**Kick-off: six-axis arc welding robot, 5 kg class, with its wire feeder and torch**

Our customers weld brackets, frames and seat parts in small floor-standing cells. Good welders are hard to hire, so they want a robot that follows a seam all shift. We plan 400 a year.

**What it must do**
- Carry 5 kg at the tool flange. The load's centre may lie 60 mm ahead of the flange and 100 mm off its axis.
- Reach 1,100 mm from the base's vertical axis to the wrist's bend axis, and sweep 270° about the base.
- Turn the three main axes at 130°/s and the wrist axes at 250°/s.
- Repeat a point within ±0.15 mm.
- Weld with 1.2 mm wire at up to 350 A. No welding current may reach the earthed arm.
- Know its position after a power cut.

**What it must fit**
- Cell beds have four M16 holes on a 310 mm square.
- Tool flange to ISO 9409-1-40-4-M6.
- The control cabinet and welding source exist and stand apart. The cabinet takes 200 V three-phase, and its drives serve motors of 2,450 W in all.
- Total mass up to 130 kg, for the beds and the fitters' hoist.

**Surroundings**
Spatter, fume and grinding dust at 0 to 40 °C, two shifts a day.

**Cost**
Factory cost up to €9,500 for arm, feeder and torch, without cabinet and source.

**Who makes it**
We are a mid-sized machine builder with milling, turning, sheet metal, welding, painting and assembly. Outside firms offer forging, plastics and rubber moulding, every kind of casting, extrusion, gear cutting, heat treatment and plating. Motors, gear units and welding equipment can be bought.

**Design reasoning**

## What 5 kg does to each axis

I budget 14 kg for the upper arm, 22 for the elbow with feeder, 7 for the forearm and 3 for the wrist. These are estimates until the first parts are weighed.

The load's centre lies up to √(227² + 160²) = 278 mm from the bend axis. About J3, elbow, forearm, wrist and load sum to 22 × 0.09 + 7 × 0.5 + 3 × 0.66 + 5 × 0.87 = 11.8 kg·m. Stretched out, J2 holds (14 × 0.24 + 37 × 0.48 + 11.8) × 9.81 = 323 N·m.

| Axis | Worst holding load, N·m | Motor | Ratio | Continuous torque, N·m |
|---|---|---|---|---|
| J1 base | none; about 40 kg·m² to turn | 750 W | 123 | 250 |
| J2 shoulder | 323 | 1 kW | 153 | 412 |
| J3 elbow | 11.8 × 9.81 = 116 | 400 W | 141 | 155 |
| J4 forearm roll | (5 × 0.278 + 3 × 0.07) × 9.81 = 16 | 100 W | 100 | 22 |
| J5 bend | 16 | 100 W | 80 | 18 |
| J6 tool roll | 5 × 0.1 × 9.81 = 5 | 100 W | 50 | 7 |

Torque is motor torque × ratio × 0.85, or 0.7 through a strain-wave unit, capped by the reducer. J1's 750 N·m peak gives 750 / 40 = 19 rad/s². The ratings add up to 2,450 W.

## Where the motors and the feeder go

| Choice | Alternative | Why it loses |
|---|---|---|
| J3 motor and reducer at the elbow | At the shoulder, with a parallel link | Takes 6.4 kg off the elbow, so 6.4 × 0.48 × 9.81 = 30 N·m off J2, which has 89 to spare. It adds a rod and pivots, and limits the elbow's fold |
| Feeder on the elbow | Feeder on the floor | Saves J2 3.6 × 0.48 × 9.81 = 17 N·m for the feeder alone, but the wire is pushed through a long liner that bends with every axis |
| J1 motor beside a hollow reducer | Motor on the axis | Pushes the harness outside, where a 270° sweep winds it up |
| J5 motor behind the bend axis, with a belt | Motor on the bend axis | Its 102 mm length stands out beside the torch |
| J6 motor along an offset wrist | Shafts and bevel gears through the forearm | More gears to buy and adjust; their play lands at the torch |

Link lengths are 480 mm from J2 to J3, then 125 up and 575 along to J5. J2 stands 180 ahead of J1. Reach is 180 + 480 + √(125² + 575²) = 1,248 mm.

## Gearing that repeats

One arcminute of play at J2 is 0.39 mm at a load 1.35 m away. Ordinary planetary gearboxes have several, so J1 to J3 get cycloidal reducers and the wrist strain-wave units. All six have their own main bearings. Only the bend joint is carried by a ball bearing as well, on the wrist's far side.

J1 has a spur pair ahead of its reducer. Its 0.12 mm of tooth play at 70.5 mm radius, divided by 36.75, is 0.07 mm at 1.5 m.

J1's bearings also take J2's 1,029 N·m peak as a tipping moment, and the weight on J2 adds 51 × 0.18 × 9.81 = 90. The eight M8 output screws on a 172 circle then see 4 × 1,119 / (8 × 0.172) = 3.3 kN at most. The reducers' tipping ratings must be confirmed when ordering.

## A one-sided upper arm that twists little

The arm bolts to the faces of both reducers, so it stands beside the load and is twisted by it. I make it a closed box with 6 mm walls. At its thin end, a box about 118 by 22 between wall centres has a torsion constant of 578,000 mm⁴, against 12,000 for the same channel left open. Four 40 mm core holes give some of that back; how much is still to be worked out.

Eight M10 screws on an 85 circle hold the shoulder. At 36 kN each and friction of 0.15 they carry 8 × 36 × 42.5 × 0.15 = 1,836 N·m, against the 1,029 peak.

## What 400 a year and €9,500 allow

| Pieces | Material | Process | What it asks of the shape |
|---|---|---|---|
| Base | Cast iron | Sand cast, milled | Draft, 3 mm stock on machined faces |
| Turret, upper arm, elbow housing, neck, fork, wrist body, covers | Aluminium A356, the links in T6 | Sand cast, the links on cores, milled | Even walls, core openings |
| Shoulder and elbow motor covers | Aluminium 1050 | Spun | Round, tapered |
| J1 gears, J4 pinion | 16MnCr5 | Hobbed, case-hardened | Room for the hob |
| J4 shaft | 42CrMo4 | Turned, hobbed, induction-hardened | Ground journal |
| Trunnion, tool flange | C45 | Turned | Round seats, true to one another |
| Wrist nose, guard tubes, J4 gear plate, J6 motor ring, torch brackets | Aluminium 6061-T6 | Turned or milled | Few set-ups |
| Lids, plates, brackets, feeder stand | Steel or aluminium sheet | Laser, bent | One thickness per piece |
| Feeder rail | S235 box tube | Sawn, drilled | Stock section |
| J1 motor shield, feeder insulator, J4 dust ring | Polypropylene, acetal, felt | Laser; the shield rolled warm | Flat outlines |

Die casting cannot core the closed arm, and its tools would be spread over only 400 sets a year. Milling hollow links from solid turns most of the block into chips. Iron is 2.7 times as dense as aluminium, so it stays in the base, where no axis lifts it.

Cost also decides that J4, J5 and J6 share one type of motor, and that one oval cover fits both sides of the forearm.

## Keeping cables alive and current in the wire

Four leads rise through a 44 mm tube in J1. Two trunks cross shoulder and elbow in a 40 mm conduit, with slack loops at both ends. Four 6 mm leads pass J4 through a 17 mm tube. Every flexing length of these leads lies between two grips, so none of their plugs takes any motion.

The feeder's frame is live. It stands on a 6 mm insulating plate, and its screws run in insulating bushes with capped cups.

The encoders are absolute. A lithium cell on the turret keeps their turn counters, under a cover that no lead passes.

## Bought parts

I buy motors with brakes, reducers, bearings, the breakaway torch holder, torch, feeder, connectors, conduit and fasteners.

## Building and servicing it

1. Join base, J1 reducer and turret, then fit the J1 motor, and the J2 motor and reducer.
2. Screw on the upper arm, then the elbow with its reducer and motor.
3. Build fork, J4 drive and neck as one, and bolt it to the elbow.
4. Fit the wrist, the J5 drive, the belt and the J6 nose.
5. Plug the harness in at the elbow bracket, close the covers, and add feeder and torch.

A hatch reaches the elbow plugs. The neck screws need an angle-head wrench, because the collar blocks a straight driver. J1 to J3 have grease drains reached from outside.

## Check against the brief

| Target | Verdict |
|---|---|
| 5 kg at the stated offsets | Met on holding torque at every axis; J5 is tightest, 16 of 18 N·m, so the torch cable's pull on it must be measured. Masses to be weighed, tipping ratings to be confirmed |
| Reach 1,100 mm | Met: 1,248 |
| Sweep 270° | Met: 300° |
| 130 and 250°/s | To be tested. Designed for 150 and 300 or more, but at the target speeds the motors of J2 to J5 turn at 3,050 to 4,170 rpm, above their rated 3,000, so their torque curves must first show that they carry their loads there |
| ±0.15 mm | To be tested. One arcminute at J2 would be 0.39 mm, so the reducers' makers must state their play |
| 1.2 mm wire, 350 A | To be tested. The torch is rated for both, but the feeder's frame and torch plug carry the same current and need a rating from their maker |
| No current into the arm | To be tested on the finished feeder and torch; 6 mm plate under the feeder |
| Position after a power cut | Met while the cell is good; how long it feeds six encoders has yet to be calculated |
| Bed and flange | Met: M16 on 310; ISO pattern, four M6 on a 40 circle with a 50 h8 register |
| 200 V, 2,450 W | Met: 200 V motors, 750 + 1,000 + 400 + 3 × 100 = 2,450 |
| 130 kg | Met by estimate: 115 |
| Spatter and dust, 0 to 40 °C, two shifts | To be tested. Covers, a shield round the J1 motor and a felt ring at J4 are there to keep dirt out, but lids and covers have no gaskets in the model yet and need them before release; gear life is not worked out, nor that of the flexing leads, and both must be before release |
| €9,500 | Not costed; quotes for castings and bought parts must be added up before release. Sand castings, the shared wrist motor and the shared cover serve it |

Weak spots that stay open:
- The feeder's cable stay takes 50° off the elbow's upward travel, and the controller interlocks J2 with J3, so that the stay keeps 24 mm or more from floor, base and turret.
- The J6 axis misses J5 by 60 mm, so the controller solves wrist positions by iteration. Whether the existing cabinet can do this and the interlock must be asked; the answer isn't in yet.
- The eyebolts lift the robot plumb in one pose only; in any other it tips as it leaves the bed and can strike a fitter. A yellow plate on the battery cover, just below them, shows that pose, with a spreader beam that holds the slings clear of the elbow and feeder above, and forbids lifting in any other. Before release, the manual must do the same.
- At full speed J1 brings ½ × 40 × 2.62² = 137 J to its stop. The buffer has about 26 cm³ of urethane, so 5 J/cm³, which needs a crash test.

design.py (build123d, millimetres) builds the pieces and their assembly, and ends with product, the parts list, where each made piece names the folder of its shop programs. Its other words: bodies: what moves as one, the first standing still; joins: how the copies of a body hold; joints: a tree, each at 0 in the pose drawn; couples: gears, screws, belts and cables; springs: their two ends; cables: drawn only; order: each copy with the way it comes from, and how far; show: about six seconds of the product at work; stands: false if it is held, hung or bolted down; mounted: what a wall, door or bench holds; yearly: how many are made in a year; spec: the ratings, loads, sizes and flows of such a product; drives: what moves each axis; tools: tool points with their payload. Part 1 of 6:

FILE: design.py
"""Six-axis arc welding robot of the 5 kg class, with its wire feeder and torch."""

import functools
import math
from typing import NamedTuple

from build123d import *


# ---------------------------------------------------------------- axes and pose
SHOULDER_X, SHOULDER_Z = 180, 345  # J2 from J1 and above the floor
UPPER_ARM = 480  # J2 to J3
ELBOW_OFFSET = 125  # J3 to the forearm's axis
FOREARM = 575  # J3 to J5, along that axis
WRIST_OFFSET = 60  # J5 to the J6 axis
LEAN, RISE, BEND = 41, 34, 90  # upper arm back from upright, forearm above level, wrist down from straight
PIVOT_X, PIVOT_Z, TORCH_TILT = 188, 50, 14  # the torch bracket's pivot, from J5 and from the J6 axis
TRAY_X, TRAY_Z, TRAY_TILT = -130, 280, 25  # rear edge of the feeder tray, from J3

GROUND = Location()
SHOULDER = Pos(SHOULDER_X, 0, SHOULDER_Z)
ARM = SHOULDER * Rot(0, -90 - LEAN, 0)
ELBOW = ARM * Pos(UPPER_ARM, 0, 0) * Rot(0, 90 + LEAN - RISE, 0)
FORE = ELBOW * Pos(0, 0, ELBOW_OFFSET)
WRIST = FORE * Pos(FOREARM, 0, 0) * Rot(0, BEND, 0)
TOOL = WRIST * Pos(0, 0, WRIST_OFFSET)
TORCH = TOOL * Pos(PIVOT_X, 0, PIVOT_Z) * Rot(0, TORCH_TILT, 0)
FEEDER = ELBOW * Pos(TRAY_X, 0, TRAY_Z) * Rot(0, -TRAY_TILT, 0)

# Heights on SIDE count toward the upper arm's side, heights on ALONG toward the tool.
SIDE, ALONG = Plane.XZ, Plane.YZ
NEAR, FORWARD = SIDE.location, ALONG.location

# ---------------------------------------------------------------- shop standards
PITCH = {3: 0.5, 4: 0.7, 5: 0.8, 6: 1, 8: 1.25, 10: 1.5, 12: 1.75, 16: 2, 24: 1.5, 27: 1.5, 30: 1.5, 32: 1.5}
TAP_DRILL = {3: 2.5, 4: 3.3, 5: 4.2, 6: 5, 8: 6.8, 10: 8.5, 16: 14, 32: 30.5}
CLEARANCE = {3: 3.4, 4: 4.5, 5: 5.5, 6: 6.6, 8: 9, 10: 11, 16: 18}
DRILL_POINT = 140
STOCK = 3  # left on the faces of castings that are machined
DRAFT = 1.5
LEAD_IN = 0.8
PLAY, CLOSE_PLAY = 0.04, 0.02  # come off the spigot of a pilot; the second is the middle of h7, in an H7 seat, on motors and cycloidal reducers: their input gears run within 0.02 of the axis
TIGHT, SLIP = 0.02, 0.02  # by which the seat of a pressed outer ring (N7) or of a dowel is small; play of a bearing's other ring, which slides (H7, g6)
JOURNAL, END_FLOAT = 0.01, 0.5  # by which the seat of an inner ring (k5) is large; room beside a bearing that doesn't locate its shaft
STOP_PRESS, IRON_PRESS = 0.035, 0.015  # by which the seat of a stop pin is small in aluminium, and that of a dowel in grey iron
FACE_CORD, RECESS_WIDTH, RECESS_DEPTH = 1.5, 2, 1.15  # an O-ring round a pilot, and the recess that squeezes it
CLINCH = {5: (6.4, 8.7, 2), 6: (8.7, 11, 4)}  # self-clinching nuts: hole, body, height
DOWEL = {4: (10, 5), 6: (16, 10)}  # ISO 2338: length, and how much of it is pressed in
GREASE_PITCH, PORT = 1, 32  # nipple and drains are M10x1; the conduit's ports are M32x1.5 to EN 60423, since M40 is past the largest tap
MARK = 3  # width of the zero marks: with an axis at zero, a gauge blade drops into both notches of a pair


def polar(r, angle, about=(0, 0)):
    return about[0] + r * math.cos(math.radians(angle)), about[1] + r * math.sin(math.radians(angle))


def ring(circle, count, start=0, about=(0, 0)):
    return [polar(circle / 2, start + 360 * k / count, about) for k in range(count)]


def grid(us, vs):
    return [(u, v) for u in us for v in vs]


def side_at(x, z):
    return Plane((x, 0, z), x_dir=(1, 0, 0), z_dir=(0, -1, 0))


def far_at(x, y, z):
    return Plane((x, y, z), x_dir=(-1, 0, 0), z_dir=(0, 1, 0))


def along_at(z):
    return Plane((0, 0, z), x_dir=(0, 1, 0), z_dir=(1, 0, 0))


class Holes(NamedTuple):
    """Like holes at spots of a plane, from the height mouth to the height end.
    kind: "drill", "tap" or "ream" right through, "blind" before any of them, or "flat" for a counterbore; fine is the pitch of a fine thread."""

    spots: list
    d: float
    mouth: float
    end: float
    kind: str = "drill"
    on: Plane = Plane.XY
    fine: float = 0

    @property
    def pitch(self):
        return self.fine or PITCH[self.d]

    @property
    def way(self):
        return math.copysign(1, self.end - self.mouth)

    @property
    def pilot(self):
        """Size of the first drill, and the height that its full size reaches."""
        if "tap" in self.kind:
            return self.d - self.fine if self.fine else TAP_DRILL[self.d], self.end + self.way * 2.5 * self.pitch * ("blind" in self.kind)
        return round(self.d - 0.2, 1) if "ream" in self.kind else self.d, self.end + self.way * (self.kind == "blind ream")

    def clear(self, mouth, end, on=Plane.XY):
        """The holes that the same screws pass."""
        return Holes(self.spots, CLEARANCE[self.d], mouth, end, "drill", on)

    def seats(self, d, mouth, end, on=Plane.XY):
        """The counterbores that their heads sit in."""
        return Holes(self.spots, d, mouth, end, "flat", on)

    def dowel(self, radius=0, tight=TIGHT):
        """The seat of the pin that clocks this ring of screws, half way between its first two."""
        (u0, v0), (u1, v1), d = *self.spots[:2], 6 if self.d > 5 else 4
        spot = polar(radius or math.hypot(u0, v0), math.degrees(math.atan2(v0 + v1, u0 + u1)))
        return Holes([spot], d - tight, self.mouth, self.mouth + self.way * DOWEL[d][1], "blind ream", self.on)

    def slip(self, on=Plane.XY, through=None):
        """The hole in the other piece that the same pin slips into."""
        d = round(self.d)
        end = self.mouth - self.way * (DOWEL[d][0] - DOWEL[d][1] + 1)
        return Holes(self.spots, d + PLAY, self.mouth, through or end, "ream" if through else "blind ream", on)


def rounded(points, closed=True):
    """Edges through points (u, v) or (u, v, size): a size above 0 is a radius, one under 0 a chamfer."""
    marks = []
    for k, point in enumerate(points):
        at = Vector(*point[:2])
        if len(point) < 3:
            marks.append((at, at, None))
            continue
        back, on = ((Vector(*points[(k + step) % len(points)][:2]) - at).normalized() for step in (-1, 1))
        reach = -point[2] if point[2] < 0 else point[2] / math.tan(math.radians(back.get_angle(on)) / 2)
        marks.append((at + back * reach, at + on * reach, -back if point[2] > 0 else None))
    edges = []
    for k, (start, end, heading) in enumerate(marks):
        if start != end:
            edges.append(Edge.make_tangent_arc(start, heading, end) if heading else Edge.make_line(start, end))
        if (closed or k + 1 < len(marks)) and (marks[(k + 1) % len(marks)][0] - end).length > 1e-5:
            edges.append(Edge.make_line(end, marks[(k + 1) % len(marks)][0]))
    return edges


def shape(points):
    face = Face(Wire(rounded(points)))
    return face if face.normal_at().Z > 0 else -face


def band(circles, inset=0):
    """The face inside a band laid anticlockwise round circles (u, v, r); it runs inside those whose r is under 0."""
    spans = []
    for (u0, v0, r0), (u1, v1, r1) in zip(circles, circles[1:] + circles[:1]):
        out = math.degrees(math.atan2(v1 - v0, u1 - u0) - math.acos((r0 - r1) / math.hypot(u1 - u0, v1 - v0)))
        spans.append((Vector(*polar(r0 - inset, out, (u0, v0))), Vector(*polar(r1 - inset, out, (u1, v1)))))
    edges = []
    for (start, end), (following, _) in zip(spans, spans[1:] + spans[:1]):
        edges += [Edge.make_line(start, end), Edge.make_tangent_arc(end, end - start, following)]
    return Face(Wire(edges))


def oblong(u0, u1, v0, v1, r):
    return [(u1 - r, v0 + r, r), (u1 - r, v1 - r, r), (u0 + r, v1 - r, r), (u0 + r, v0 + r, r)]


def panel(width, height, r):
    return band(oblong(-width / 2, width / 2, -height / 2, height / 2, r))


def spoke(angle, inner, outer, width, about=(0, 0)):
    return band([(*polar(inner, angle, about), width / 2), (*polar(outer, angle, about), width / 2)])


def strip(path, thickness):
    """Section of a bent sheet that lies to the left of a path; each inside radius is one thickness."""
    points = [Vector(p) for p in path]
    lefts = [(b - a).normalized().rotate(Axis.Z, 90) for a, b in zip(points, points[1:])]
    under, over = [path[0]], [tuple(points[0] + lefts[0] * thickness)[:2]]
    for point, before, after in zip(points[1:], lefts, lefts[1:]):
        hollow = before.cross(after).Z > 0
        under.append((point.X, point.Y, thickness * (1 + hollow)))
        over.append((*tuple(point + (before + after) * (thickness / (1 + before.dot(after))))[:2], thickness * (2 - hollow)))
    return shape([*under, path[-1], tuple(points[-1] + lefts[-1] * thickness)[:2], *over[::-1]])


def prism(face, start, end, on=Plane.XY, taper=0, edge=0, mode=Mode.ADD):
    """Extrudes a face from one height of a plane to another, with draft, and rounds the far edge."""
    way = on.z_dir * math.copysign(1, end - start)
    section = on.offset(start) * (face if end > start else -face)
    solid = Solid.extrude_taper(section, way * abs(end - start), taper) if taper else Solid.extrude(section, way * abs(end - start))
    if edge:
        solid = solid.fillet(edge, solid.faces().sort_by(Axis((0, 0, 0), way))[-1].edges())
    add(solid, mode=mode)


def pillow(face, half, edge, on=SIDE, mode=Mode.ADD):
    """A cast body that is drawn both ways from its parting."""
    for way in (1, -1):
        prism(face, 0, way * half, on, DRAFT, edge, mode)


def drawn_end(height, way, axis=Axis.Z):
    """Gives an end of a casting its draft: a roof whose ridge lies in the parting, y = 0. The metal beyond it, toward way, goes."""
    eaves = height - way * 150 * math.tan(math.radians(DRAFT))
    roof = [(-150, eaves), (0, height), (150, eaves), (150, height + 40 * way), (-150, height + 40 * way)]
    prism(shape(roof if axis == Axis.Z else [point[::-1] for point in roof]), -320, 320, ALONG if axis == Axis.Z else Plane.XY, mode=Mode.SUBTRACT)


def block(u, v, h, r=0, on=Plane.XY, mode=Mode.ADD):
    corner = (r,) if r else ()
    prism(shape([(u[0], v[0], *corner), (u[1], v[0], *corner), (u[1], v[1], *corner), (u[0], v[1], *corner)]), *h, on, mode=mode)


def turned(profile, on=Plane.XY, about=(0, 0), mode=Mode.ADD):
    """Revolves a profile of (radius, height) about the normal of a plane."""
    centre = on.from_local_coords(about)
    revolve(Plane(centre, x_dir=on.x_dir, z_dir=-on.y_dir) * shape(profile), Axis(centre, on.z_dir), mode=mode)


def rod(d, start, end, on=Plane.XY, about=(0, 0), bore=0, mode=Mode.ADD):
    turned([(bore / 2, start), (d / 2, start), (d / 2, end), (bore / 2, end)], on, about, mode)


def boss(d, start, end, on=Plane.XY, about=(0, 0), edge=2, mode=Mode.ADD):
    """A round cast boss, d across at its top."""
    turned([(0, start), (d / 2 + abs(end - start) * math.tan(math.radians(2 * DRAFT)), start), (d / 2, end, edge), (0, end)], on, about, mode)


class Bore(NamedTuple):
    """A machined round seat, from the height mouth to the height end; lead is the chamfer at its mouth."""

    d: float
    mouth: float
    end: float
    on: Plane = Plane.XY
    about: tuple = (0, 0)
    lead: float = LEAD_IN


def sealed(seat):
    """The recess for the O-ring at the mouth of a pilot's seat, and the seat behind it."""
    floor = seat.mouth + math.copysign(RECESS_DEPTH, seat.end - seat.mouth)
    return seat._replace(d=seat.d + 2 * RECESS_WIDTH, end=floor, lead=0), seat._replace(mouth=floor, lead=0.4)


class Notch(NamedTuple):
    """One half of an axis's zero mark: a groove between two radii, from the height mouth to the height end."""

    angle: float
    radii: tuple
    mouth: float
    end: float
    on: Plane = Plane.XY


def notch(*marks):
    for mark in marks:
        prism(spoke(mark.angle, *mark.radii, MARK), mark.mouth, mark.end, mark.on, mode=Mode.SUBTRACT)


def nuts_under(spots, d, face):
    """The threads of clinch nuts that are pressed from below into a sheet, at the height face."""
    return Holes(spots, d, face, face - CLINCH[d][2], "tap")


def bore(*bores):
    for b in bores:
        way, r = math.copysign(1, b.end - b.mouth), b.d / 2
        mouth = [(r + b.lead, b.mouth), (r, b.mouth + way * b.lead)] if b.lead else [(r, b.mouth)]
        turned([(0, b.mouth), *mouth, (r, b.end), (0, b.end)], b.on, b.about, Mode.SUBTRACT)


def drill(*sets):
    for holes in sets:
        profile = [(0, holes.mouth), (holes.d / 2, holes.mouth), (holes.d / 2, holes.end)]
        if "blind" in holes.kind:
            d, reach = holes.pilot
            profile += [(d / 2, holes.end), (d / 2, reach), (0, reach + holes.way * d / 2 / math.tan(math.radians(DRILL_POINT / 2)))]
        else:
            profile += [(0, holes.end)]
        tool = Solid.revolve(Plane.XZ * shape(profile), 360, Axis.Z)
        add([holes.on.location * Pos(*spot) * tool for spot in holes.spots], mode=Mode.SUBTRACT)


def spur(module, teeth, backlash):
    """Section of a 20 degree involute gear, with a tooth on +x."""
    pitch = module * teeth / 2
    base, tip, root = pitch * math.cos(math.radians(20)), pitch + module, pitch - 1.25 * module
    roll = lambda r: math.tan(math.acos(base / r)) - math.acos(base / r)
    half = lambda r: math.degrees((math.pi * module / 2 - backlash) / (2 * pitch) + roll(pitch) - roll(max(r, base)))
    foot, edges = max(root, base), []
    for k in range(teeth):
        at = lambda r, flank, k=k: polar(r, 360 * k / teeth + flank * half(r))
        for flank in (-1, 1):
            edges.append(Edge.make_three_point_arc(at(foot, flank), at((2 * foot + tip) / 3, flank), at(tip, flank)))
            if foot > root:
                edges.append(Edge.make_line(at(root, flank), at(foot, flank)))
        edges.append(Edge.make_three_point_arc(at(tip, -1), at(tip, 0), at(tip, 1)))
        edges.append(Edge.make_three_point_arc(at(root, 1), at(root, 0, k + 0.5), at(root, -1, k + 1)))
    face = Face(Wire(edges))
    return face if face.normal_at().Z > 0 else -face


def standing(at, shaft, plugs):
    """The place of a part whose z lies along shaft and whose x along plugs."""
    return Plane(at, x_dir=plugs, z_dir=shaft).location


# ---------------------------------------------------------------- servo motors, each with brake, absolute encoder and oil seal
class Motor(NamedTuple):
    square: float
    flange: float
    pilot: float
    circle: float
    screw: int
    shaft: float
    reach: float
    key: float
    winding: float  # these three lengths count back from the flange's face
    brake: float
    length: float
    plug: float
    end_screw: int
    seal: tuple  # outside and width of the lip seal in the pilot
    shoulder: float = 0  # across the step on which that seal runs, if the shaft has one

    @property
    def spots(self):
        return ring(self.circle, 4, 45)

    @property
    def keyway(self):
        """How far a hub's keyway reaches from the axis, to DIN 6885."""
        return self.shaft / 2 + {3: 1.4, 5: 2.3, 6: 2.8}[self.key]


MOTOR_750 = Motor(90, 8, 80, 100, 6, 19, 50, 6, 130, 166, 218, 16, 6, (35, 5), 25)
MOTOR_1000 = Motor(100, 10, 95, 115, 8, 19, 55, 6, 100, 130, 164, 14, 6, (30, 5))
MOTOR_400 = Motor(60, 7, 50, 70, 4, 14, 30, 5, 78, 110, 135, 10, 5, (24, 5))
MOTOR_100 = Motor(38, 6, 30, 45, 3, 8, 25, 3, 56, 82, 102, 6, 3, (14, 4))
MOTOR_PILOT, MOTOR_SHOULDER = 3, 7

# ---------------------------------------------------------------- base
FOOT, FOOT_HEIGHT, FOOT_CORNER, ANCHOR_SQUARE = 356, 24, 22, 310
COLLAR, COLLAR_BOTTOM, COLLAR_TOP, SKIRT = 300, 90, 152, 348
BASE_WALL = 9
BOX_BACK, BOX_HALF, BOX_TOP = -203, 85, 112
BOX_WINDOW = (-66, 66), (24, 94)
PLATE = 3
EARTH_TAP = Holes([(-76, 40)], 5, BOX_BACK, BOX_BACK + 10, "blind tap", ALONG)  # in the bare face of the casting, through a notch in the plate
ANCHORS = Holes(grid(*[(-ANCHOR_SQUARE / 2, ANCHOR_SQUARE / 2)] * 2), CLEARANCE[16], FOOT_HEIGHT, 0)
ANCHOR_SEATS = ANCHORS.seats(32, FOOT_HEIGHT + 1, FOOT_HEIGHT - 2)
LOCATING_HOLES = Holes([(122, -158), (-122, 158)], 10, 0, 12, "blind ream")
ANCHOR_WASHER, EARTH_WASHER = (17, 30, 3), (5.3, 10, 0.6)
BOX_TAPS = Holes(grid((-75, 75), (14, 102)), 5, BOX_BACK, BOX_BACK + 10, "blind tap", ALONG)
COLLAR_CIRCLE, COLLAR_CEILING = 268, 121
J1_STOP, J1_LUG_X, J1_LUG_TOP = 152, (-146, -106), 174  # the turn at which a buffer lies flat on the collar's cast lug
BOTTOM, BOTTOM_SHEET, BOTTOM_RECESS, BOTTOM_BOSS = 337, 2, 6, 22  # a smooth plate shuts the base, and carries the loops of the harness
BOTTOM_SEAT = Bore(BOTTOM + 1, 0, BOTTOM_RECESS, lead=0)
BOTTOM_TAPS = Holes(ring(316, 4, 45), 5, BOTTOM_RECESS, BOTTOM_RECESS + 12, "blind tap")
COLLAR_TAPS = Holes([polar(COLLAR_CIRCLE / 2, angle) for angle in (0, -60, 60, -90, 90)], 8, COLLAR_TOP, COLLAR_CEILING, "tap")  # for limit switches that the user may add; plugged


class Connector(NamedTuple):
    """Each of the base's three has a shell and a key angle of its own, so that no plug fits another's socket."""

    thread: int
    spot: tuple
    key: float
    cable: float


CONNECTORS = Connector(30, (-44, 48), 0, 18), Connector(24, (0, 75), 120, 17), Connector(27, (44, 48), 240, 22)  # power of J1 and J2, all encoders, power of J3 to J6
SOCKET_FLAT = 1  # keeps a socket from turning in the plate

# ---------------------------------------------------------------- J1: hollow cycloidal reducer behind a spur pair
J1_CASE, J1_PILOT, J1_OUTPUT, J1_SPIGOT = 244, 212, 188, 156
J1_BOTTOM, J1_FLANGE, J1_SEAT, J1_FACE = 86, 104, 124, 156
J1_MODULE, J1_WHEEL_TEETH, J1_PINION_TEETH, J1_UNIT_RATIO = 1.5, 94, 28, 36.75
J1_MOTOR_X, J1_MOTOR_Z = -J1_MODULE * (J1_WHEEL_TEETH + J1_PINION_TEETH) / 2, 240
J1_WHEEL_Z, J1_WHEEL_WEB, J1_WHEEL_BORE = (186, 200), 193, 64
J1_BEARING, J1_BEARING_Z = (60, 78, 10), 204  # 6812
J1_BEARING_ROOF = J1_BEARING_Z + J1_BEARING[2] + END_FLOAT
J1_TUBE, J1_TUBE_BORE, J1_TUBE_Z, J1_TUBE_SEAT, J1_TUBE_STEP = 50, 44, (80, 228), 48, 216
POWER_LEAD, J3_LEAD, WRIST_LEAD, SIGNAL_LEAD = 11, 8, 6, 6  # screened robot cable, as in the table of rails
POWER_TRUNK, SIGNAL_TRUNK, ARM_SIGNAL_TRUNK = 13, 13, 11
J1_LANES = {(-8, 8): POWER_LEAD, (-8, -8): POWER_LEAD, (8, 8): SIGNAL_TRUNK, (8, -8): POWER_TRUNK}  # where each lead lies in the tube
TRUNK_LANES = {(6, 0): POWER_TRUNK, (-7, 0): ARM_SIGNAL_TRUNK}  # and each of the arm's trunks in the conduit
J1_CASE_TAPS = Holes(ring(228, 8, 22.5), 8, J1_SEAT, J1_SEAT + 18, "blind tap")
J1_OUTPUT_TAPS = Holes(ring(172, 8, 22.5), 8, J1_FACE, J1_FACE + 19, "blind tap")
J1_WHEEL_TAPS = Holes(ring(78, 6), 5, J1_WHEEL_Z[0], J1_WHEEL_Z[0] - 10, "tap")
J1_MOTOR_TAPS = Holes(ring(MOTOR_750.circle, 4, 45, (J1_MOTOR_X, 0)), 6, J1_MOTOR_Z, J1_MOTOR_Z - 14, "blind tap")
J1_CASE_DOWEL, J1_OUTPUT_DOWEL = J1_CASE_TAPS.dowel(tight=IRON_PRESS), J1_OUTPUT_TAPS.dowel()
J1_MARKS = Notch(90, (96, 114), COLLAR_TOP, COLLAR_TOP - 2), Notch(90, (97, 102), J1_FACE, J1_FACE + 3)  # on the collar and under the turret's disc
# Grease goes in above the spur pair, sinks through the reducer, and leaves its case at the bottom by a pipe through the base's wall.
DRAIN_PIPE, DRAIN_PIPE_LENGTH, DRAIN_PLUG = 12, 56, 8
J1_DRAIN_TAP = Holes([(0, J1_BOTTOM + 10)], 10, -J1_PILOT / 2, -J1_OUTPUT / 2, "tap", SIDE, GREASE_PITCH)
J1_DRAIN_WAY = Holes(J1_DRAIN_TAP.spots, DRAIN_PIPE + 1, -COLLAR / 2 - 1, BASE_WALL + 1 - COLLAR / 2, "drill", SIDE)
DRAIN_PIPE_TAP = Holes([(0, 0)], 10, DRAIN_PIPE_LENGTH, DRAIN_PIPE_LENGTH - DRAIN_PLUG - 1, "tap", fine=GREASE_PITCH)
BASE_BORES = Bore(J1_CASE + 4, J1_SEAT - STOCK - 1, J1_SEAT, lead=0), Bore(J1_PILOT, J1_SEAT, J1_SEAT + 18), Bore(J1_OUTPUT + 4, J1_SEAT + 18, COLLAR_TOP + 1, lead=0)

# ---------------------------------------------------------------- turret
J2_AXIS = side_at(SHOULDER_X, SHOULDER_Z)
DISC, DISC_TOP = 200, 183
DRUM, TURRET_HALF, TURRET_WALL = 230, 60, 8
DRUM_RING, DRUM_RING_TOP, DRUM_PAD, DRUM_PAD_TOP = 210, 86, 184, -62
DRUM_PAD_RELIEF = 3  # the inside steps out behind the motor cover's pad, so that the wall stays even
TURRET_BACK, TURRET_KNEE, TURRET_DECK, TURRET_SLOPE = -32, 344, 420, 47
CHIN_X, CHIN_Z = 192, 185
GEAR_CASE_BACK, GEAR_CASE_HALF, GEAR_CASE_BOTTOM = -138, 47, 177
CHAMBER_ROOF = 228
LID_FACE, TURRET_LID, TURRET_WINDOW = far_at(30, TURRET_HALF + 4, 298), 104, 80  # on the far side, where nothing stands before it
# The lid stays on, since it grips the encoder leads. The battery board stands on its outside, under a cover that no lead passes.
TURRET_LID_TAPS = Holes(grid((-44, 44), (-14,)), 3, 0, -7, "blind tap", LID_FACE)
BOARD_COVER_TAPS = Holes(grid((-46, 46), (-46, 46)), 4, 0, -7.5, "blind tap", LID_FACE)
BOARD_COVER_HEIGHT, BOARD_COVER_WALL, BOARD_COVER_SEAT = 38, 3.5, 37
J1_GLAND_TAP = Holes([(-10, 80)], PORT, -1, -14, "tap", LID_FACE)  # the J1 motor's leads leave here
# The robot is hoisted by its two eyebolts in the transport pose only, J2 at 3 and J3 at 64, where its centre of mass hangs plumb under them.
EYEBOLT_X, EYEBOLT_BAR = 66, 7
EYEBOLT_TAPS = Holes(grid((EYEBOLT_X,), (-32, 32)), 10, TURRET_DECK + EYEBOLT_BAR - STOCK, TURRET_DECK + EYEBOLT_BAR - STOCK - 20, "blind tap")
TURRET_PORT = (118, 222)
TURRET_PORT_TAP = Holes([TURRET_PORT], PORT, TURRET_HALF + 2, TURRET_HALF - 12, "tap", SIDE)
GEAR_CASE_BOSS, GEAR_CASE_BOSS_Z, GEAR_CASE_BOSS_TOP = 20, 212, GEAR_CASE_HALF + 2
J1_GREASE_TAP = Holes([(J1_MOTOR_X - 8, GEAR_CASE_BOSS_Z)], 10, GEAR_CASE_BOSS_TOP, 20, "tap", SIDE, GREASE_PITCH)
CLIP_TAP = Holes([(GEAR_CASE_BACK + 5, GEAR_CASE_BOSS_Z)], 6, GEAR_CASE_BOSS_TOP, GEAR_CASE_BOSS_TOP - 12, "blind tap", SIDE)  # on the corner of the gear case, for the user's cable clip
J1_VENT_TAP = Holes([(0, 196)], 10, GEAR_CASE_BACK - 6, J1_MOTOR_X - 20, "tap", ALONG)
# At J1 a buffer on each flank of the turret's dog meets the collar's lug with 19 kN, which bends the lug with 45 MPa and the dog with 90; at J2 and J3 a pad on a hardened pin meets a cast lug.
J1_DOG, J1_DOG_HALF, J1_BUFFER, J1_BUFFER_LENGTH, J1_BUFFER_FOOT = (92, 150), 10, ((101, 145), (154, 178)), 36, 8
J1_BUFFER_TAPS = Holes(grid((112, 134), (167,)), 5, J1_DOG_HALF, -J1_DOG_HALF, "tap", SIDE)
J2_STOP_FACES, J2_LUG, J2_LUG_REACH, J2_RIB_ANGLE = (185, 275), 24, 156, 257
WRAP_Z, WRAP_BORE, WRAP_ANGLE, TIE_Z = (264, 440), 106.8, 290, (352, 412)

# ---------------------------------------------------------------- J2 and J3: cycloidal reducers with main bearings
ARM_FACE = 92  # both outputs bear here on the upper arm


class Cycloid(NamedTuple):
    case: float
    pilot: float
    output: float
    spigot: float
    back: float
    seat: float
    flange: float
    motor_face: float
    case_taps: Holes
    output_taps: Holes
    dowel: tuple
    motor: Motor
    ratio: int

    @property
    def case_dowel(self):
        return self.case_taps.dowel()


J2 = Cycloid(190, 160, 132, 50, 26, 54, 78, 2, Holes(ring(175, 12, 15), 8, 54, 35, "blind tap", J2_AXIS), Holes(ring(85, 8), 10, ARM_FACE, 71, "blind tap"), polar(53, 22.5), MOTOR_1000, 153)
J3 = Cycloid(145, 124, 100, 32, 34, 66, 82, 16, Holes(ring(135, 12, 15), 6, 66, 50, "blind tap", SIDE), Holes(ring(58, 8), 8, ARM_FACE, 73, "blind tap"), polar(38, 22.5), MOTOR_400, 141)
O_RING_CORD, O_RING_GROOVE = 3, 2.5
J2_MOTOR_TAPS = Holes(MOTOR_1000.spots, 8, J2.motor_face, J2.motor_face + 13, "blind tap", J2_AXIS)
J3_MOTOR_TAPS = Holes(MOTOR_400.spots, 4, J3.motor_face, J3.motor_face + 11, "blind tap", SIDE)
# Grease goes in through the upper arm, and leaves behind each reducer by a drilled pillar that ends at the casting's underside.
DRAIN_PILLAR, J2_DRAIN_H, J2_DRAIN_R, J3_DRAIN_H, J3_DRAIN_R = 20, 13, 70, 24, 54
J2_DRAIN_TAP = Holes([(SHOULDER_X, -J2_DRAIN_H)], 10, CHIN_Z + 1, CHIN_Z + DRAIN_PLUG + 3, "blind tap", fine=GREASE_PITCH)
J2_DRAIN_WAYS = Holes(J2_DRAIN_TAP.spots, 8.5, J2_DRAIN_TAP.mouth, SHOULDER_Z - J2_DRAIN_R + 2, "blind drill"), Holes([(0, -J2_DRAIN_R)], 8, J2.back - 2, J2_DRAIN_H - 2, "blind drill", J2_AXIS)
J2_MARK = Notch(330, (J2.case / 2, DRUM_RING / 2 + 1), DRUM_RING_TOP, DRUM_RING_TOP - 3, J2_AXIS)
J2_COVER_TAPS = Holes(ring(171, 4, 45), 4, DRUM_PAD_TOP, DRUM_PAD_TOP + 8, "tap", J2_AXIS)  # through pad and wall
TURRET_BORES_BELOW = Bore(J1_SPIGOT, J1_FACE, J1_BEARING_Z - 1), Bore(J1_BEARING[1] + SLIP, J1_BEARING_Z - 1, J1_BEARING_ROOF), Bore(70, J1_BEARING_ROOF, J1_TUBE_STEP, lead=0), Bore(J1_TUBE_SEAT, J1_TUBE_STEP, CHAMBER_ROOF + 2)
TURRET_BORES_ABOVE = *sealed(Bore(MOTOR_750.pilot, J1_MOTOR_Z, J1_MOTOR_Z - 4, about=(J1_MOTOR_X, 0))), Bore(50, J1_MOTOR_Z - 4, 182, about=(J1_MOTOR_X, 0), lead=0)
TURRET_BORES_NEAR = Bore(J2.case + 2, DRUM_RING_TOP + 1, J2.seat, J2_AXIS, lead=0), Bore(J2.pilot, J2.seat, J2.back - 2, J2_AXIS)
TURRET_BORES_FAR = Bore(142, J2.motor_face - STOCK - 1, J2.motor_face, J2_AXIS, lead=0), *sealed(Bore(MOTOR_1000.pilot, J2.motor_face, J2.back - 2, J2_AXIS))

# ---------------------------------------------------------------- upper arm
ARM_SHOULDER_R, ARM_ELBOW_R, ARM_WAIST_X, ARM_WAIST_R = 91, 62, 235, 500
ARM_RIM, ARM_RIM_TOP, ARM_THICK, ARM_THIN, ARM_RAMP, ARM_EDGE = 9, 100, 140, 122, (190, 315), 12
ARM_WALL, ARM_RIB, ARM_RIB_X, ARM_HUBS = 6, 6, (137, 262), (120, 88)
ARM_BACK, ARM_WINDOW, ARM_WINDOW_SPOTS = ARM_FACE + 2, 40, ((98, 0), (200, 0), (310, 0), (410, -9))  # the wall that shuts the beam against twisting, and its core holes
ARM_OUTLINE = [(0, 0, ARM_SHOULDER_R), (ARM_WAIST_X, -ARM_WAIST_R - ARM_ELBOW_R, -ARM_WAIST_R), (UPPER_ARM, 0, ARM_ELBOW_R), (ARM_WAIST_X, ARM_WAIST_R + ARM_ELBOW_R, -ARM_WAIST_R)]
ARM_ENDS = (J2, SIDE, ARM_THICK), (J3, side_at(UPPER_ARM, 0), ARM_THIN)
ARM_SUNK, ARM_WASHERS = (3, 7), ((10.5, 18, 1.6), (8.4, 15, 1.6))  # depth of the screw seats at shoulder and elbow, and the washers in them
CONDUIT, CLAMP_X, CLAMP_SPAN, CLAMP_WIDTH, CLAMP_SHEET = 40, (165, 360), 62, 20, 1.5
CLAMP_TAPS = [Holes(grid((x,), (-CLAMP_SPAN / 2, CLAMP_SPAN / 2)), 6, h, h - 13, "blind tap", SIDE) for x, h in zip(CLAMP_X, (ARM_THICK, ARM_THIN))]
J2_STOP_PIN, J2_STOP_PAD, J3_STOP_PIN, J3_STOP_PAD, KEEPER_PIN = (20, 60), (60, 22), (16, 40), (44, 20), (6, 18)  # across and long
KEEPER_PROUD = 6  # the keeper pin only stops the block from turning
J2_STOP_SPOT, J3_STOP_SPOT = polar(138, -10), polar(114, 188, (UPPER_ARM, 0))
J3_BLOCK_ANGLE, J3_BLOCK, J3_BLOCK_PINS = 165, ((74, 98), (-36, 18)), ((86, -8), (86, -24))  # meets the front lug and the limit screw, and passes inside the rear lug
J3_BLOCK_SPOTS = [polar(v, J3_BLOCK_ANGLE + 90, polar(u, J3_BLOCK_ANGLE, (UPPER_ARM, 0))) for u, v in J3_BLOCK_PINS]
ARM_STOP_SEATS = [Holes(spots, d - tight, ARM_FACE, ARM_FACE + length - proud, "blind ream", SIDE) for spots, (d, length), proud, tight in (
    ([J2_STOP_SPOT], J2_STOP_PIN, J2_STOP_PAD[1], STOP_PRESS), ([J3_STOP_SPOT, J3_BLOCK_SPOTS[0]], J3_STOP_PIN, J3_STOP_PAD[1], STOP_PRESS), (J3_BLOCK_SPOTS[1:], KEEPER_PIN, KEEPER_PROUD, TIGHT))]
J3_MARK_ANGLE = 358  # the marks of J2 and J3 meet with the upper arm upright and the forearm level
ARM_MARKS = [Notch(angle - 90, (r + 4, r + ARM_RIM + 4), ARM_FACE, ARM_FACE + 3, on) for angle, r, (_, on, _) in zip((J2_MARK.angle, J3_MARK_ANGLE), (ARM_SHOULDER_R, ARM_ELBOW_R), ARM_ENDS)]

# ---------------------------------------------------------------- elbow housing
J4_AXIS = along_at(ELBOW_OFFSET)
ELBOW_HALF, ELBOW_BARREL, ELBOW_BACK, ELBOW_FRONT, ELBOW_TOP, ELBOW_CHIN = 66, 85, -114, 154, 213, 56
ELBOW_WALL, ELBOW_ROOF, ELBOW_WINDOW = 7, 198, ((-76, 112), (-42, 42))
ELBOW_PAD, ELBOW_PAD_TOP = 126, -68
ELBOW_PORT = (34, 179)
ELBOW_PORT_TAP = Holes([ELBOW_PORT], PORT, ELBOW_HALF + 3, ELBOW_HALF - 10, "tap", SIDE)
ELBOW_CREASE = 100  # above it the side walls stand 2 proud
HATCH_FACE, HATCH, HATCH_WINDOW = far_at(-20, -ELBOW_PAD_TOP, 145), (126, 112), (104, 90)  # the hand's way to the harness plugs
HATCH_TAPS = Holes(grid((-57, 57), (-50, 50)), 4, 0, -11, "tap", HATCH_FACE)
J3_LUG_TOP, J3_LUG_ANGLES = ARM_FACE - 2, (114, 336)  # the rear lug meets the arm's round pad, the front one its block
J3_LUGS = [(105, -24, 4), (129, -24, 4), (129, 0, 4), (105, 0, 3)], [(74.5, 18, 2.5), (83.5, 18, 2.5), (83, 32, 30), (75, 50, 4), (58.5, 50, 2.5), (69, 34, 40)]
# While the feeder's deck is fitted, the head of a limit screw meets the block at this turn of J3, 3 degrees before the cable stay would meet the drum
J3_LIMIT, J3_LIMIT_HEAD, J3_LIMIT_BOSS = -108, 24, 32
J3_LIMIT_ANGLE = J3_BLOCK_ANGLE + 90 + LEAN - RISE + J3_LIMIT
J3_LIMIT_TAP = Holes([polar(J3_BLOCK[1][0] - J3_LIMIT_HEAD / 2, J3_LIMIT_ANGLE + 90, polar(J3_BLOCK_PINS[0][0], J3_LIMIT_ANGLE))], 16, 69, 44, "tap", SIDE)
J3_LIMIT_SEAT = J3_LIMIT_TAP.seats(J3_LIMIT_HEAD + 2, J3_LIMIT_TAP.mouth + 2, J3_LIMIT_TAP.mouth, SIDE)
J3_MARK = Notch(J3_MARK_ANGLE, (75, 89), J3_LUG_TOP, J3_LUG_TOP - 3, SIDE)
J3_DRAIN_TAP = Holes([(0, -J3_DRAIN_H)], 10, 2 - ELBOW_BARREL, DRAIN_PLUG + 4 - ELBOW_BARREL, "blind tap", fine=GREASE_PITCH)
J3_DRAIN_WAYS = Holes(J3_DRAIN_TAP.spots, 8.5, J3_DRAIN_TAP.mouth, 2 - J3_DRAIN_R, "blind drill"), Holes([(0, -J3_DRAIN_R)], 8, J3.back - 2, J3_DRAIN_H - 2, "blind drill", SIDE)
J3_COVER_TAPS = Holes(ring(114, 4, 45), 4, ELBOW_PAD_TOP, ELBOW_PAD_TOP + 11, "tap", SIDE)  # through pad and wall
ELBOW_LID_TAPS = Holes(grid((-104, 20, 144), (-56, 56)), 4, ELBOW_TOP, ELBOW_TOP - 9, "blind tap")
LID_WASHER = 4.3, 8, 0.5  # toothed: it cuts through the paint, and so earths the lid
BRACKET_RECESS, BRACKET_SEAT = ((-64, 10), (30, 53)), ELBOW_TOP - 6  # the connector bracket hangs from the rim, under the lid
BRACKET_TAPS = Holes(grid((-52, -2), (47,)), 4, BRACKET_SEAT, ELBOW_ROOF - 1, "tap")
RAIL_TAPS = Holes(grid((-88, 128), (-26, 26)), 8, ELBOW_TOP, ELBOW_ROOF - 1, "tap")
NECK_TAPS = Holes([polar(59, 90 * k + a) for k in range(4) for a in (30, 60)], 5, ELBOW_FRONT, ELBOW_FRONT - 15, "tap", J4_AXIS)
NECK_DOWEL = NECK_TAPS.dowel()
GEAR_PLATE, GEAR_PLATE_X, GEAR_PLATE_SPIGOT = 104, (145, 157), 100  # its rim centres the neck in the elbow, and its spigot the J4 shaft's rear bearing in the neck
ELBOW_BORES = Bore(J3.pilot, J3.seat, J3.back - 2, SIDE), Bore(88, J3.motor_face - STOCK - 1, J3.motor_face, SIDE, lead=0), *sealed(Bore(MOTOR_400.pilot, J3.motor_face, J3.back - 2, SIDE)), Bore(GEAR_PLATE, ELBOW_FRONT, ELBOW_FRONT - 16, J4_AXIS)

# ---------------------------------------------------------------- neck and J4: spur pair, hollow shaft, hollow strain-wave unit
NECK_FLANGE, NECK_FLANGE_X, NECK, NECK_COLLAR, SEAM = 130, 166, 105, 122, (321, 323)
NECK_ROOM, NECK_WEB, FELT, FELT_RING = 90, (274, 288), 2.5, 104
J4_CASE, J4_OUTPUT, J4_SEAT, J4_FLANGE = 70, 92, 284, (308, 328)
J4_MODULE, J4_WHEEL_TEETH, J4_PINION_TEETH, J4_UNIT_RATIO, J4_TEETH_X = 1, 40, 20, 50, (158, 166)
J4_CENTRES = J4_MODULE * (J4_WHEEL_TEETH + J4_PINION_TEETH) / 2
J4_BEARING, J4_SHAFT_BORE, J4_HUB_X = (25, 32, 4), 21, 256  # 6705, which floats
# A 6807 on the wave generator's hub locates the shaft, and takes the generator's 90 N of thrust both ways. Its inner ring lies between a collar and a snap ring,
# its outer ring between a lip of the neck's web and the reducer's case
J4_FIXED, J4_LIP, J4_COLLAR, J4_SNAP_RING = (35, 47, 7), 43.5, 38, (33.9, 38.5, 1.5)
J4_FIXED_X = J4_SEAT - J4_FIXED[2]
J4_TUBE, J4_TUBE_BORE, J4_TUBE_SEAT, J4_TUBE_X = 20, 17, 19, (144, 346)
J4_LANES = (3.2, -3.2), (3.2, 3.2), (-3.2, -3.2), (-3.2, 3.2)  # where each lead lies in the tube
GEAR_PLATE_TAPS = Holes(ring(92, 4, 45), 4, GEAR_PLATE_X[1], GEAR_PLATE_X[1] + 10, "blind tap")
J4_MOTOR_TAPS = Holes(ring(MOTOR_100.circle, 4, 45, (0, J4_CENTRES)), 3, GEAR_PLATE_X[0], GEAR_PLATE_X[0] + 6.8, "blind tap")  # they end in the rim, short of the spigot
J4_CASE_TAPS = Holes(ring(58, 8, 22.5), 4, J4_SEAT, J4_SEAT + 12, "blind tap")
J4_OUTPUT_TAPS = Holes(ring(82, 8, 22.5), 4, J4_FLANGE[1], J4_FLANGE[1] + 12, "blind tap", ALONG)
J4_FLAT, J4_FLAT_X = 12, (J4_HUB_X + 1.5, J4_HUB_X + 16.5)  # for the wave generator's set screws
J4_SET_TAPS = Holes([(J4_HUB_X + 5, 0), (J4_HUB_X + 13, 0)], 4, J4_FIXED[0] / 2, J4_FLAT, "tap", Plane.ZX)
J4_CASE_DOWEL, J4_OUTPUT_DOWEL = J4_CASE_TAPS.dowel(), J4_OUTPUT_TAPS.dowel()
J4_MARKS = Notch(0, (57, 63), SEAM[0], SEAM[0] - 3), Notch(0, (57, 63), SEAM[1], SEAM[1] + 3, ALONG)  # on both sides of the seam
J4_GREASE_TAP = Holes([(161.5, 0)], 6, NECK_FLANGE / 2, NECK_ROOM / 2 - 1, "tap", Plane(Rot(0, 0, -10) * Plane.ZX.location))  # over the spur pair

# ---------------------------------------------------------------- fork, covers and J5: belt and strain-wave unit
J5_AXIS = side_at(FOREARM, 0)
OVAL_X, OVAL_R, CHEEK, CHEEK_GAP, CROTCH = 407, 61, 52, 35, 109
COVER_HEIGHT, COVER_WALL, COVER_SEAT = 20, 4, 6
COVER_SPOTS = [*grid((420, 566), (-53, 53)), (FOREARM + 53, 0)]
COVER_TAPS = [Holes(COVER_SPOTS, 4, way * CHEEK, way * (CHEEK - 10), "blind tap", SIDE) for way in (1, -1)]
J5_MOTOR_X, J5_MOTOR_FACE, J5_PLATE = 410, 40, 4
J5_PLATE_TAPS = Holes(grid((J5_MOTOR_X - 22, J5_MOTOR_X + 22), (-30, 30)), 4, J5_MOTOR_FACE, J5_MOTOR_FACE - 11, "tap", SIDE)
J5_POCKET = (J5_MOTOR_X - 38, J5_MOTOR_X + 38), (-40, 40)
J5_CASE, J5_PILOT, J5_SEAT, J5_FACE, J5_WEB, J5_RATIO = 79, 63, 45, 14, 4, 80
J5_CASE_TAPS = Holes(ring(71, 6), 4, J5_SEAT, CHEEK_GAP, "tap", J5_AXIS)
J5_OUTPUT_TAPS = Holes(ring(27, 6), 5, J5_FACE, J5_FACE + 12, "blind tap")
J5_CASE_DOWEL, J5_OUTPUT_DOWEL = J5_CASE_TAPS.dowel(), J5_OUTPUT_TAPS._replace(end=J5_WEB, on=SIDE).dowel()  # pressed into the fork and the wrist body's web; both slip into the reducer
J5_ZERO_HOLE = Holes([(0, -39)], 4, -CHEEK, -CHEEK_GAP, "ream", J5_AXIS)  # with the wrist straight, a gauge pin goes through it into the wrist body
J5_BEARING, TRUNNION, TRUNNION_BORE = (40, 52, 7), 48, 30  # 6808
TRUNNION_TAPS = Holes(ring(58, 4, 45), 4, -CHEEK, -CHEEK + 10, "blind tap", J5_AXIS)
BELT_PITCH, PULLEY_TEETH, BELT_H = 5, 22, (58.5, 64.5)  # HTD 5M
PULLEY_R = BELT_PITCH * PULLEY_TEETH / (2 * math.pi) - 0.57
PULLEY_SET_TAP = Holes([(55, 0)], 3, 9, MOTOR_100.shaft / 2 - 0.5, "tap", Plane.ZX)

FORK_BORES = Bore(J5_CASE + 1, CHEEK, J5_SEAT, J5_AXIS, lead=0), Bore(J5_PILOT, J5_SEAT, CHEEK_GAP, J5_AXIS, lead=0.5), Bore(TRUNNION, -CHEEK, -CHEEK_GAP, J5_AXIS), Bore(J4_OUTPUT, SEAM[1], J4_FLANGE[1], ALONG)
FORK_TUBE_HOLE = Holes([(0, 0)], J4_TUBE_SEAT, J4_FLANGE[1], 349, "ream", ALONG)

# ---------------------------------------------------------------- wrist and J6: motor and strain-wave unit in line
J6_AXIS = along_at(WRIST_OFFSET)
WRIST_HALF, WRIST_HUB, WRIST_FRONT, WRIST_COLLAR, WRIST_COLLAR_X = 32, 48, 92, 96, (78, 92)
WRIST_ROOF, WRIST_FLOOR = 6, WRIST_OFFSET - 21
WRIST_GRIP_SPOT, WRIST_GRIP_HOLE, WRIST_GRIP_LANES = (-31, 5), 16, ((0, -3.5), (0, 3.5))  # the J6 leads are gripped in a cored hole of that floor
WRIST_LID, WRIST_LID_SHEET, WRIST_WINDOW = ((-41, 71), (-26, 26)), 2, ((-28, 58), (-14, 14))
WRIST_LID_TAPS = Holes(grid((-35, 15, 65), (-20.5, 20.5)), 3, WRIST_FRONT, WRIST_FRONT - 8, "tap")
NOSE_FLANGE_X, NOSE_ROOT, NOSE_TIP, NOSE_END = 103, 75, 65, 150
NOSE_TAPS = Holes(ring(86, 6, 30), 4, WRIST_COLLAR_X[1], WRIST_COLLAR_X[1] - 10.5, "blind tap", J6_AXIS)
J6_CASE, J6_PILOT, J6_OUTPUT, J6_RATIO = 73, 56, 38, 50
J6_MOTOR_FACE, J6_FLANGE, J6_FACE = 84, (94, 101), 130
J6_CASE_TAPS = Holes(ring(64, 8, 22.5), 3, J6_FLANGE[1], J6_FLANGE[1] + 8, "blind tap")
J6_MOTOR_TAPS = Holes(MOTOR_100.spots, 3, J6_MOTOR_FACE, J6_FLANGE[0], "tap")
J6_OUTPUT_TAPS = Holes(ring(17, 6), 4, J6_FACE, J6_FACE - 12, "blind tap")
J6_SEAL = (48, J6_PILOT, 4)
J6_PLUG_TAP = Holes([(0, 0)], 8, J6_FACE, J6_FACE - 17, "tap")  # the way to the generator's screw and the grease, shut by a plug
NOSE_DOWEL, J6_CASE_DOWEL, J6_OUTPUT_DOWEL = NOSE_TAPS.dowel(), J6_CASE_TAPS.dowel(), J6_OUTPUT_TAPS.dowel(15)
WRIST_ZERO_HOLE = Holes(J5_ZERO_HOLE.spots, J5_ZERO_HOLE.d, -WRIST_HALF, 6 - WRIST_HALF, "blind ream", SIDE)
FLANGE, FLANGE_X = 62, (151, 161)
TOOL_FACE, TOOL_REGISTER, TOOL_PLAY, FLANGE_BORE = 167, 50, 0.02, 25  # ISO 9409-1-40-4-M6: register 50 h8, 6 long, bore 25 H7, pin hole 6 H7
TOOL_TAPS = Holes(ring(40, 4, 45), 6, TOOL_FACE, TOOL_FACE - 11, "blind tap")
TOOL_PIN_HOLE = Holes([(0, 20)], 6.01, TOOL_FACE, TOOL_FACE - 7, "blind ream")
J6_MARKS = Notch(180, (31.5, 34.5), NOSE_END, NOSE_END - 3), Notch(180, (31, 34), FLANGE_X[1], FLANGE_X[0])  # on the nose and across the flange's rim
WRIST_BORES = (Bore(J5_PILOT + 3, WRIST_HALF + 1, J5_FACE, SIDE, lead=0), Bore(14, J5_FACE, J5_WEB, SIDE, lead=0.5), Bore(J5_BEARING[1] - TIGHT, -WRIST_HALF, -WRIST_HALF + J5_BEARING[2], SIDE, lead=0.5),
               Bore(47, -WRIST_HALF + J5_BEARING[2], J5_WEB, SIDE, lead=0), Bore(J6_CASE, WRIST_COLLAR_X[1], J6_MOTOR_FACE - 0.5, J6_AXIS, lead=0.5))

# ---------------------------------------------------------------- torch bracket and torch
MOUNT, MOUNT_END, MOUNT_HALF, EAR_R, PIVOT_PIN = 64, 188, 27, 15, 12
CRANK_HALF, HOLDER_Z, HOLDER_STEM, SLIT = 12, 70, 16, 1.5
CRANK_BOSS, CRANK_STEM_X = 13, (26, 50)
CRANK_OUTLINE = [(-CRANK_BOSS, -CRANK_BOSS, CRANK_BOSS), (8, -CRANK_BOSS, CRANK_BOSS), (50, 50, 6), (50, 96, 3), (26, 96, 3), (26, 62, 10), (32, 46, 10), (18, 24, 10), (-CRANK_BOSS, 24, 3)]
CRANK_PINCH = Holes([(0, 15)], 6, SLIT / 2, 15, "blind tap", ALONG)
STEM_PINCH = Holes([(38, 87)], 6, -SLIT / 2, -CRANK_HALF, "tap", SIDE)
TORCH_Z, TORCH_BARREL, BLOCK_X, BLOCK_HALF, BLOCK_Z, CAP_TOP = 115, 30, (86, 120), 26, 92, 140
BLOCK_TAPS = Holes(grid((103,), (-20.5, 20.5)), 5, BLOCK_Z, BLOCK_Z - 11, "blind tap")
CAP_TAPS = Holes(grid((92.5, 113.5), (-20.5, 20.5)), 5, TORCH_Z - 1, TORCH_Z - 13, "blind tap")
NECK_KNEE, NECK_BEND, NECK_RADIUS, TORCH_NECK, NOZZLE_END = 198, 29, 100, 22, 148
TORCH_TIP = Plane((NECK_KNEE, 0, TORCH_Z), x_dir=(0, 1, 0), z_dir=Vector(*polar(1, -NECK_BEND)).rotate(Axis.X, 90))

# ---------------------------------------------------------------- feeder deck
RAIL_X, RAIL_WIDTH, RAIL_HEIGHT, RAIL_WALL = (-138, 177), 100, 50, 3.2
RAIL_BOTTOM = ELBOW_TOP + PLATE
RAIL_TOP = RAIL_BOTTOM + RAIL_HEIGHT
STAND_X, STAND_GAP, STAND_HALF, STAND_LIP = (-66, 90), 6, 40, 56
STAY_TAPS = Holes(grid((-118,), (-30, 30)), 6, RAIL_TOP, RAIL_TOP - RAIL_WALL, "tap")
TRAY_LENGTH, TRAY_HALF, TRAY_DEPTH = 286, 62, 18
TRAY_NUTS = nuts_under(grid((90, 215), (-49, 49)), 5, -2 * PLATE)
TRAY_SIDE_TAP = Holes([(85, -11)], 4, TRAY_HALF, TRAY_HALF - PLATE, "tap", SIDE)
FEEDER_NUTS = nuts_under([(53, -19), (53, 30), (226, -20)], 6, -PLATE)
GUARD_OUTLINE = [(272, 42, 3), (272, -22), (263, -42, 3), (276, -60, 3), (326, -60, 3), (326, 42, 3)]
STAY_HALF, STAY_SHEET, STAY_START = 55, 3, -102
STAY_LEGS = (40, 0), (89, 15), (149, -38), (48, -80)  # length and rise of each leg, going back
STAY_TIES, STAY_SLOT, STAY_BUNDLE = ((1, 62), (2, 95)), ((-4.5, 4.5), (-22.5, -19.5)), 22  # each tie's leg and way along it; its slot; height of the lines that it holds
INSULATOR, BUSH, BUSH_HOLE = 6, 9, 9.2
WIRE_Y, WIRE_Z, FEED_MOTOR, FEED_ROLL, KNOB_X = 20, 73, (142, 94), 34, 214
WIRE, FEED_GROOVE = 1.2, 1.1  # the wire lies in a 90 degree groove and stands 0.35 proud of the rim
FEED_AXIS = side_at(150, WIRE_Z - FEED_ROLL / 2 + FEED_GROOVE - WIRE / math.sqrt(2))


# ================================================================ castings: body and room as poured, then the finished piece
# The foundry delivers the aluminium links tempered to T6.
def j1_lug():
    """Plan of J1's stop: a wedge, on whose flanks the buffers lie flat."""
    flank = lambda x: (J1_DOG_HALF + J1_BUFFER_LENGTH + x * math.sin(math.radians(J1_STOP))) / math.cos(math.radians(J1_STOP))
    outer, inner = J1_LUG_X
    return shape([(outer, -flank(outer), 3), (inner, -flank(inner), 3), (inner, flank(inner), 3), (outer, flank(outer), 3)])


@functools.cache
def base_body():
    with BuildPart() as body:
        prism(band(oblong(-FOOT / 2, FOOT / 2, -FOOT / 2, FOOT / 2, FOOT_CORNER)), -STOCK, FOOT_HEIGHT, taper=2 * DRAFT, edge=3)
        turned([(0, 0), (SKIRT / 2 + 1, 0), (SKIRT / 2, FOOT_HEIGHT + 3, 8), (COLLAR / 2 + 0.5, COLLAR_BOTTOM), (COLLAR / 2 - 1, COLLAR_TOP), (0, COLLAR_TOP)])
        prism(j1_lug(), COLLAR_TOP, J1_LUG_TOP, taper=1, edge=1)
        prism(band(oblong(BOX_BACK - STOCK - 3, -90, -BOX_HALF - 2, BOX_HALF + 2, 10)), -STOCK, BOX_TOP, taper=DRAFT, edge=5)
    return body.part


@functools.cache
def base_room():
    with BuildPart() as room:
        skirt, collar, throat = SKIRT / 2 - BASE_WALL - 1, COLLAR / 2 - BASE_WALL, J1_OUTPUT / 2 - STOCK
        turned([(0, -STOCK), (skirt, -STOCK), (skirt, FOOT_HEIGHT, 8), (collar, COLLAR_BOTTOM - 2, 12), (collar, J1_SEAT - STOCK, 2), (throat, J1_SEAT - STOCK), (throat, COLLAR_TOP), (0, COLLAR_TOP)])
        for spot in BOTTOM_TAPS.spots:
            boss(BOTTOM_BOSS, -STOCK, FOOT_HEIGHT + 4, about=spot, edge=4, mode=Mode.SUBTRACT)
        block((-BOX_HALF + BASE_WALL, BOX_HALF - BASE_WALL), (BASE_WALL, BOX_TOP - BASE_WALL), (BOX_BACK + 17, -100), 12, ALONG)
        block(*BOX_WINDOW, (BOX_BACK - 10, BOX_BACK + 17), 10, ALONG)
    return room.part


def make_base():
    with BuildPart() as base:
        add(base_body())
        add(base_room(), mode=Mode.SUBTRACT)
        block((BOX_BACK, FOOT), (-FOOT, FOOT), (0, J1_LUG_TOP + 1), mode=Mode.INTERSECT)
        bore(*BASE_BORES, BOTTOM_SEAT)
        drill(ANCHOR_SEATS, ANCHORS, LOCATING_HOLES, J1_CASE_TAPS, J1_CASE_DOWEL, BOTTOM_TAPS, COLLAR_TAPS, BOX_TAPS, EARTH_TAP, J1_DRAIN_WAY)
        notch(J1_MARKS[0])
    return base.part


def turret_outline(inset=0):
    """Side view of the turret: chin, drum, deck, slope and back."""
    r = 12
    brow = TURRET_BACK + (TURRET_DECK - TURRET_KNEE) / math.tan(math.radians(TURRET_SLOPE))
    hollow = SHOULDER_X - math.sqrt((DRUM / 2 + r) ** 2 - (TURRET_DECK + r - SHOULDER_Z) ** 2) - 1
    return band([(TURRET_BACK + r, CHIN_Z + r, r), (CHIN_X - 2, CHIN_Z + r, r), (SHOULDER_X, SHOULDER_Z, DRUM / 2), (hollow, TURRET_DECK + r, -r),
                 (brow + 2, TURRET_DECK - r, r), (TURRET_BACK + r, TURRET_KNEE - 3, r)], inset)


@functools.cache
def turret_body():
    with BuildPart() as body:
        pillow(turret_outline(-0.8), TURRET_HALF, 5)
        turned([(0, J1_FACE - 2 * STOCK), (DISC / 2, J1_FACE - 2 * STOCK), (DISC / 2, DISC_TOP, 6), (DISC / 2 - 14, DISC_TOP + 33, 70), (TURRET_HALF - 3, J1_MOTOR_Z + 2), (0, J1_MOTOR_Z + 3)])
        drawn_end(J1_FACE - STOCK - 2, -1)
        pillow(band([(GEAR_CASE_BACK + 8, J1_MOTOR_Z + STOCK - 6, 8), (GEAR_CASE_BACK + 16, GEAR_CASE_BOTTOM + 14, 14), (-10, GEAR_CASE_BOTTOM + 8, 8), (-10, J1_MOTOR_Z + STOCK - 6, 8)]), GEAR_CASE_HALF, 4)
        pillow(band(oblong(*J1_DOG, J1_FACE + 2, CHIN_Z + 8, 6)), J1_DOG_HALF, 1.5)
        pillow(band(oblong(EYEBOLT_X - 17, EYEBOLT_X + 17, TURRET_DECK - 8, TURRET_DECK + EYEBOLT_BAR, 4)), TURRET_HALF - 8, 3)
        prism(panel(TURRET_LID + 1, TURRET_LID + 1, 7), -8, STOCK, LID_FACE, DRAFT, 1)
        boss(44, -8, J1_GLAND_TAP.mouth + STOCK, LID_FACE, J1_GLAND_TAP.spots[0], 1)
        boss(DRUM_RING, TURRET_HALF - 6, DRUM_RING_TOP, J2_AXIS, edge=3)
        boss(DRUM_PAD, -TURRET_HALF + 2, DRUM_PAD_TOP - STOCK, J2_AXIS, edge=1)
        for way in (1, -1):  # the back stands proud of the side walls
            prism(band([(TURRET_BACK + 9, 292, 3), (76, TURRET_DECK - 9, 3), (38, TURRET_DECK - 9, 3), (TURRET_BACK + 9, TURRET_KNEE + 2, 3)], -2), way * (TURRET_HALF - 1), way * (TURRET_HALF + 3), SIDE, 25)
        for angle, flanks in zip(J2_STOP_FACES, ((0, J2_LUG), (-J2_LUG, 0))):
            prism(Rot(0, 0, angle) * band(oblong(DRUM_RING / 2 - 7, J2_LUG_REACH, *flanks, 5)), TURRET_HALF - 6, DRUM_RING_TOP - 0.5, J2_AXIS, DRAFT, 2)
        prism(spoke(J2_RIB_ANGLE, DRUM_RING / 2 - 2, 148, 9), TURRET_HALF - 1, TURRET_HALF + 11, J2_AXIS, 2 * DRAFT, 2)
        prism(band([(146, CHIN_Z + 3, 4), (CHIN_X - 2, CHIN_Z + 12, 13), (258, 274, 4), (CHIN_X - 4, CHIN_Z + 14, -6)], 2), TURRET_HALF - 5, TURRET_HALF + 9, SIDE, DRAFT, 1.5)
        boss(52, TURRET_HALF - 6, TURRET_PORT_TAP.mouth + STOCK, SIDE, TURRET_PORT)
        for taps, root in ((J1_GREASE_TAP, GEAR_CASE_HALF - 2), (CLIP_TAP, 0)):
            boss(GEAR_CASE_BOSS, root, taps.mouth + 2, SIDE, taps.spots[0], 1)
        boss(21, GEAR_CASE_HALF - 2, 83, SIDE, (-34, 223))
        boss(22, GEAR_CASE_BACK + 12, J1_VENT_TAP.mouth - 2, ALONG, J1_VENT_TAP.spots[0], 1)
    return body.part
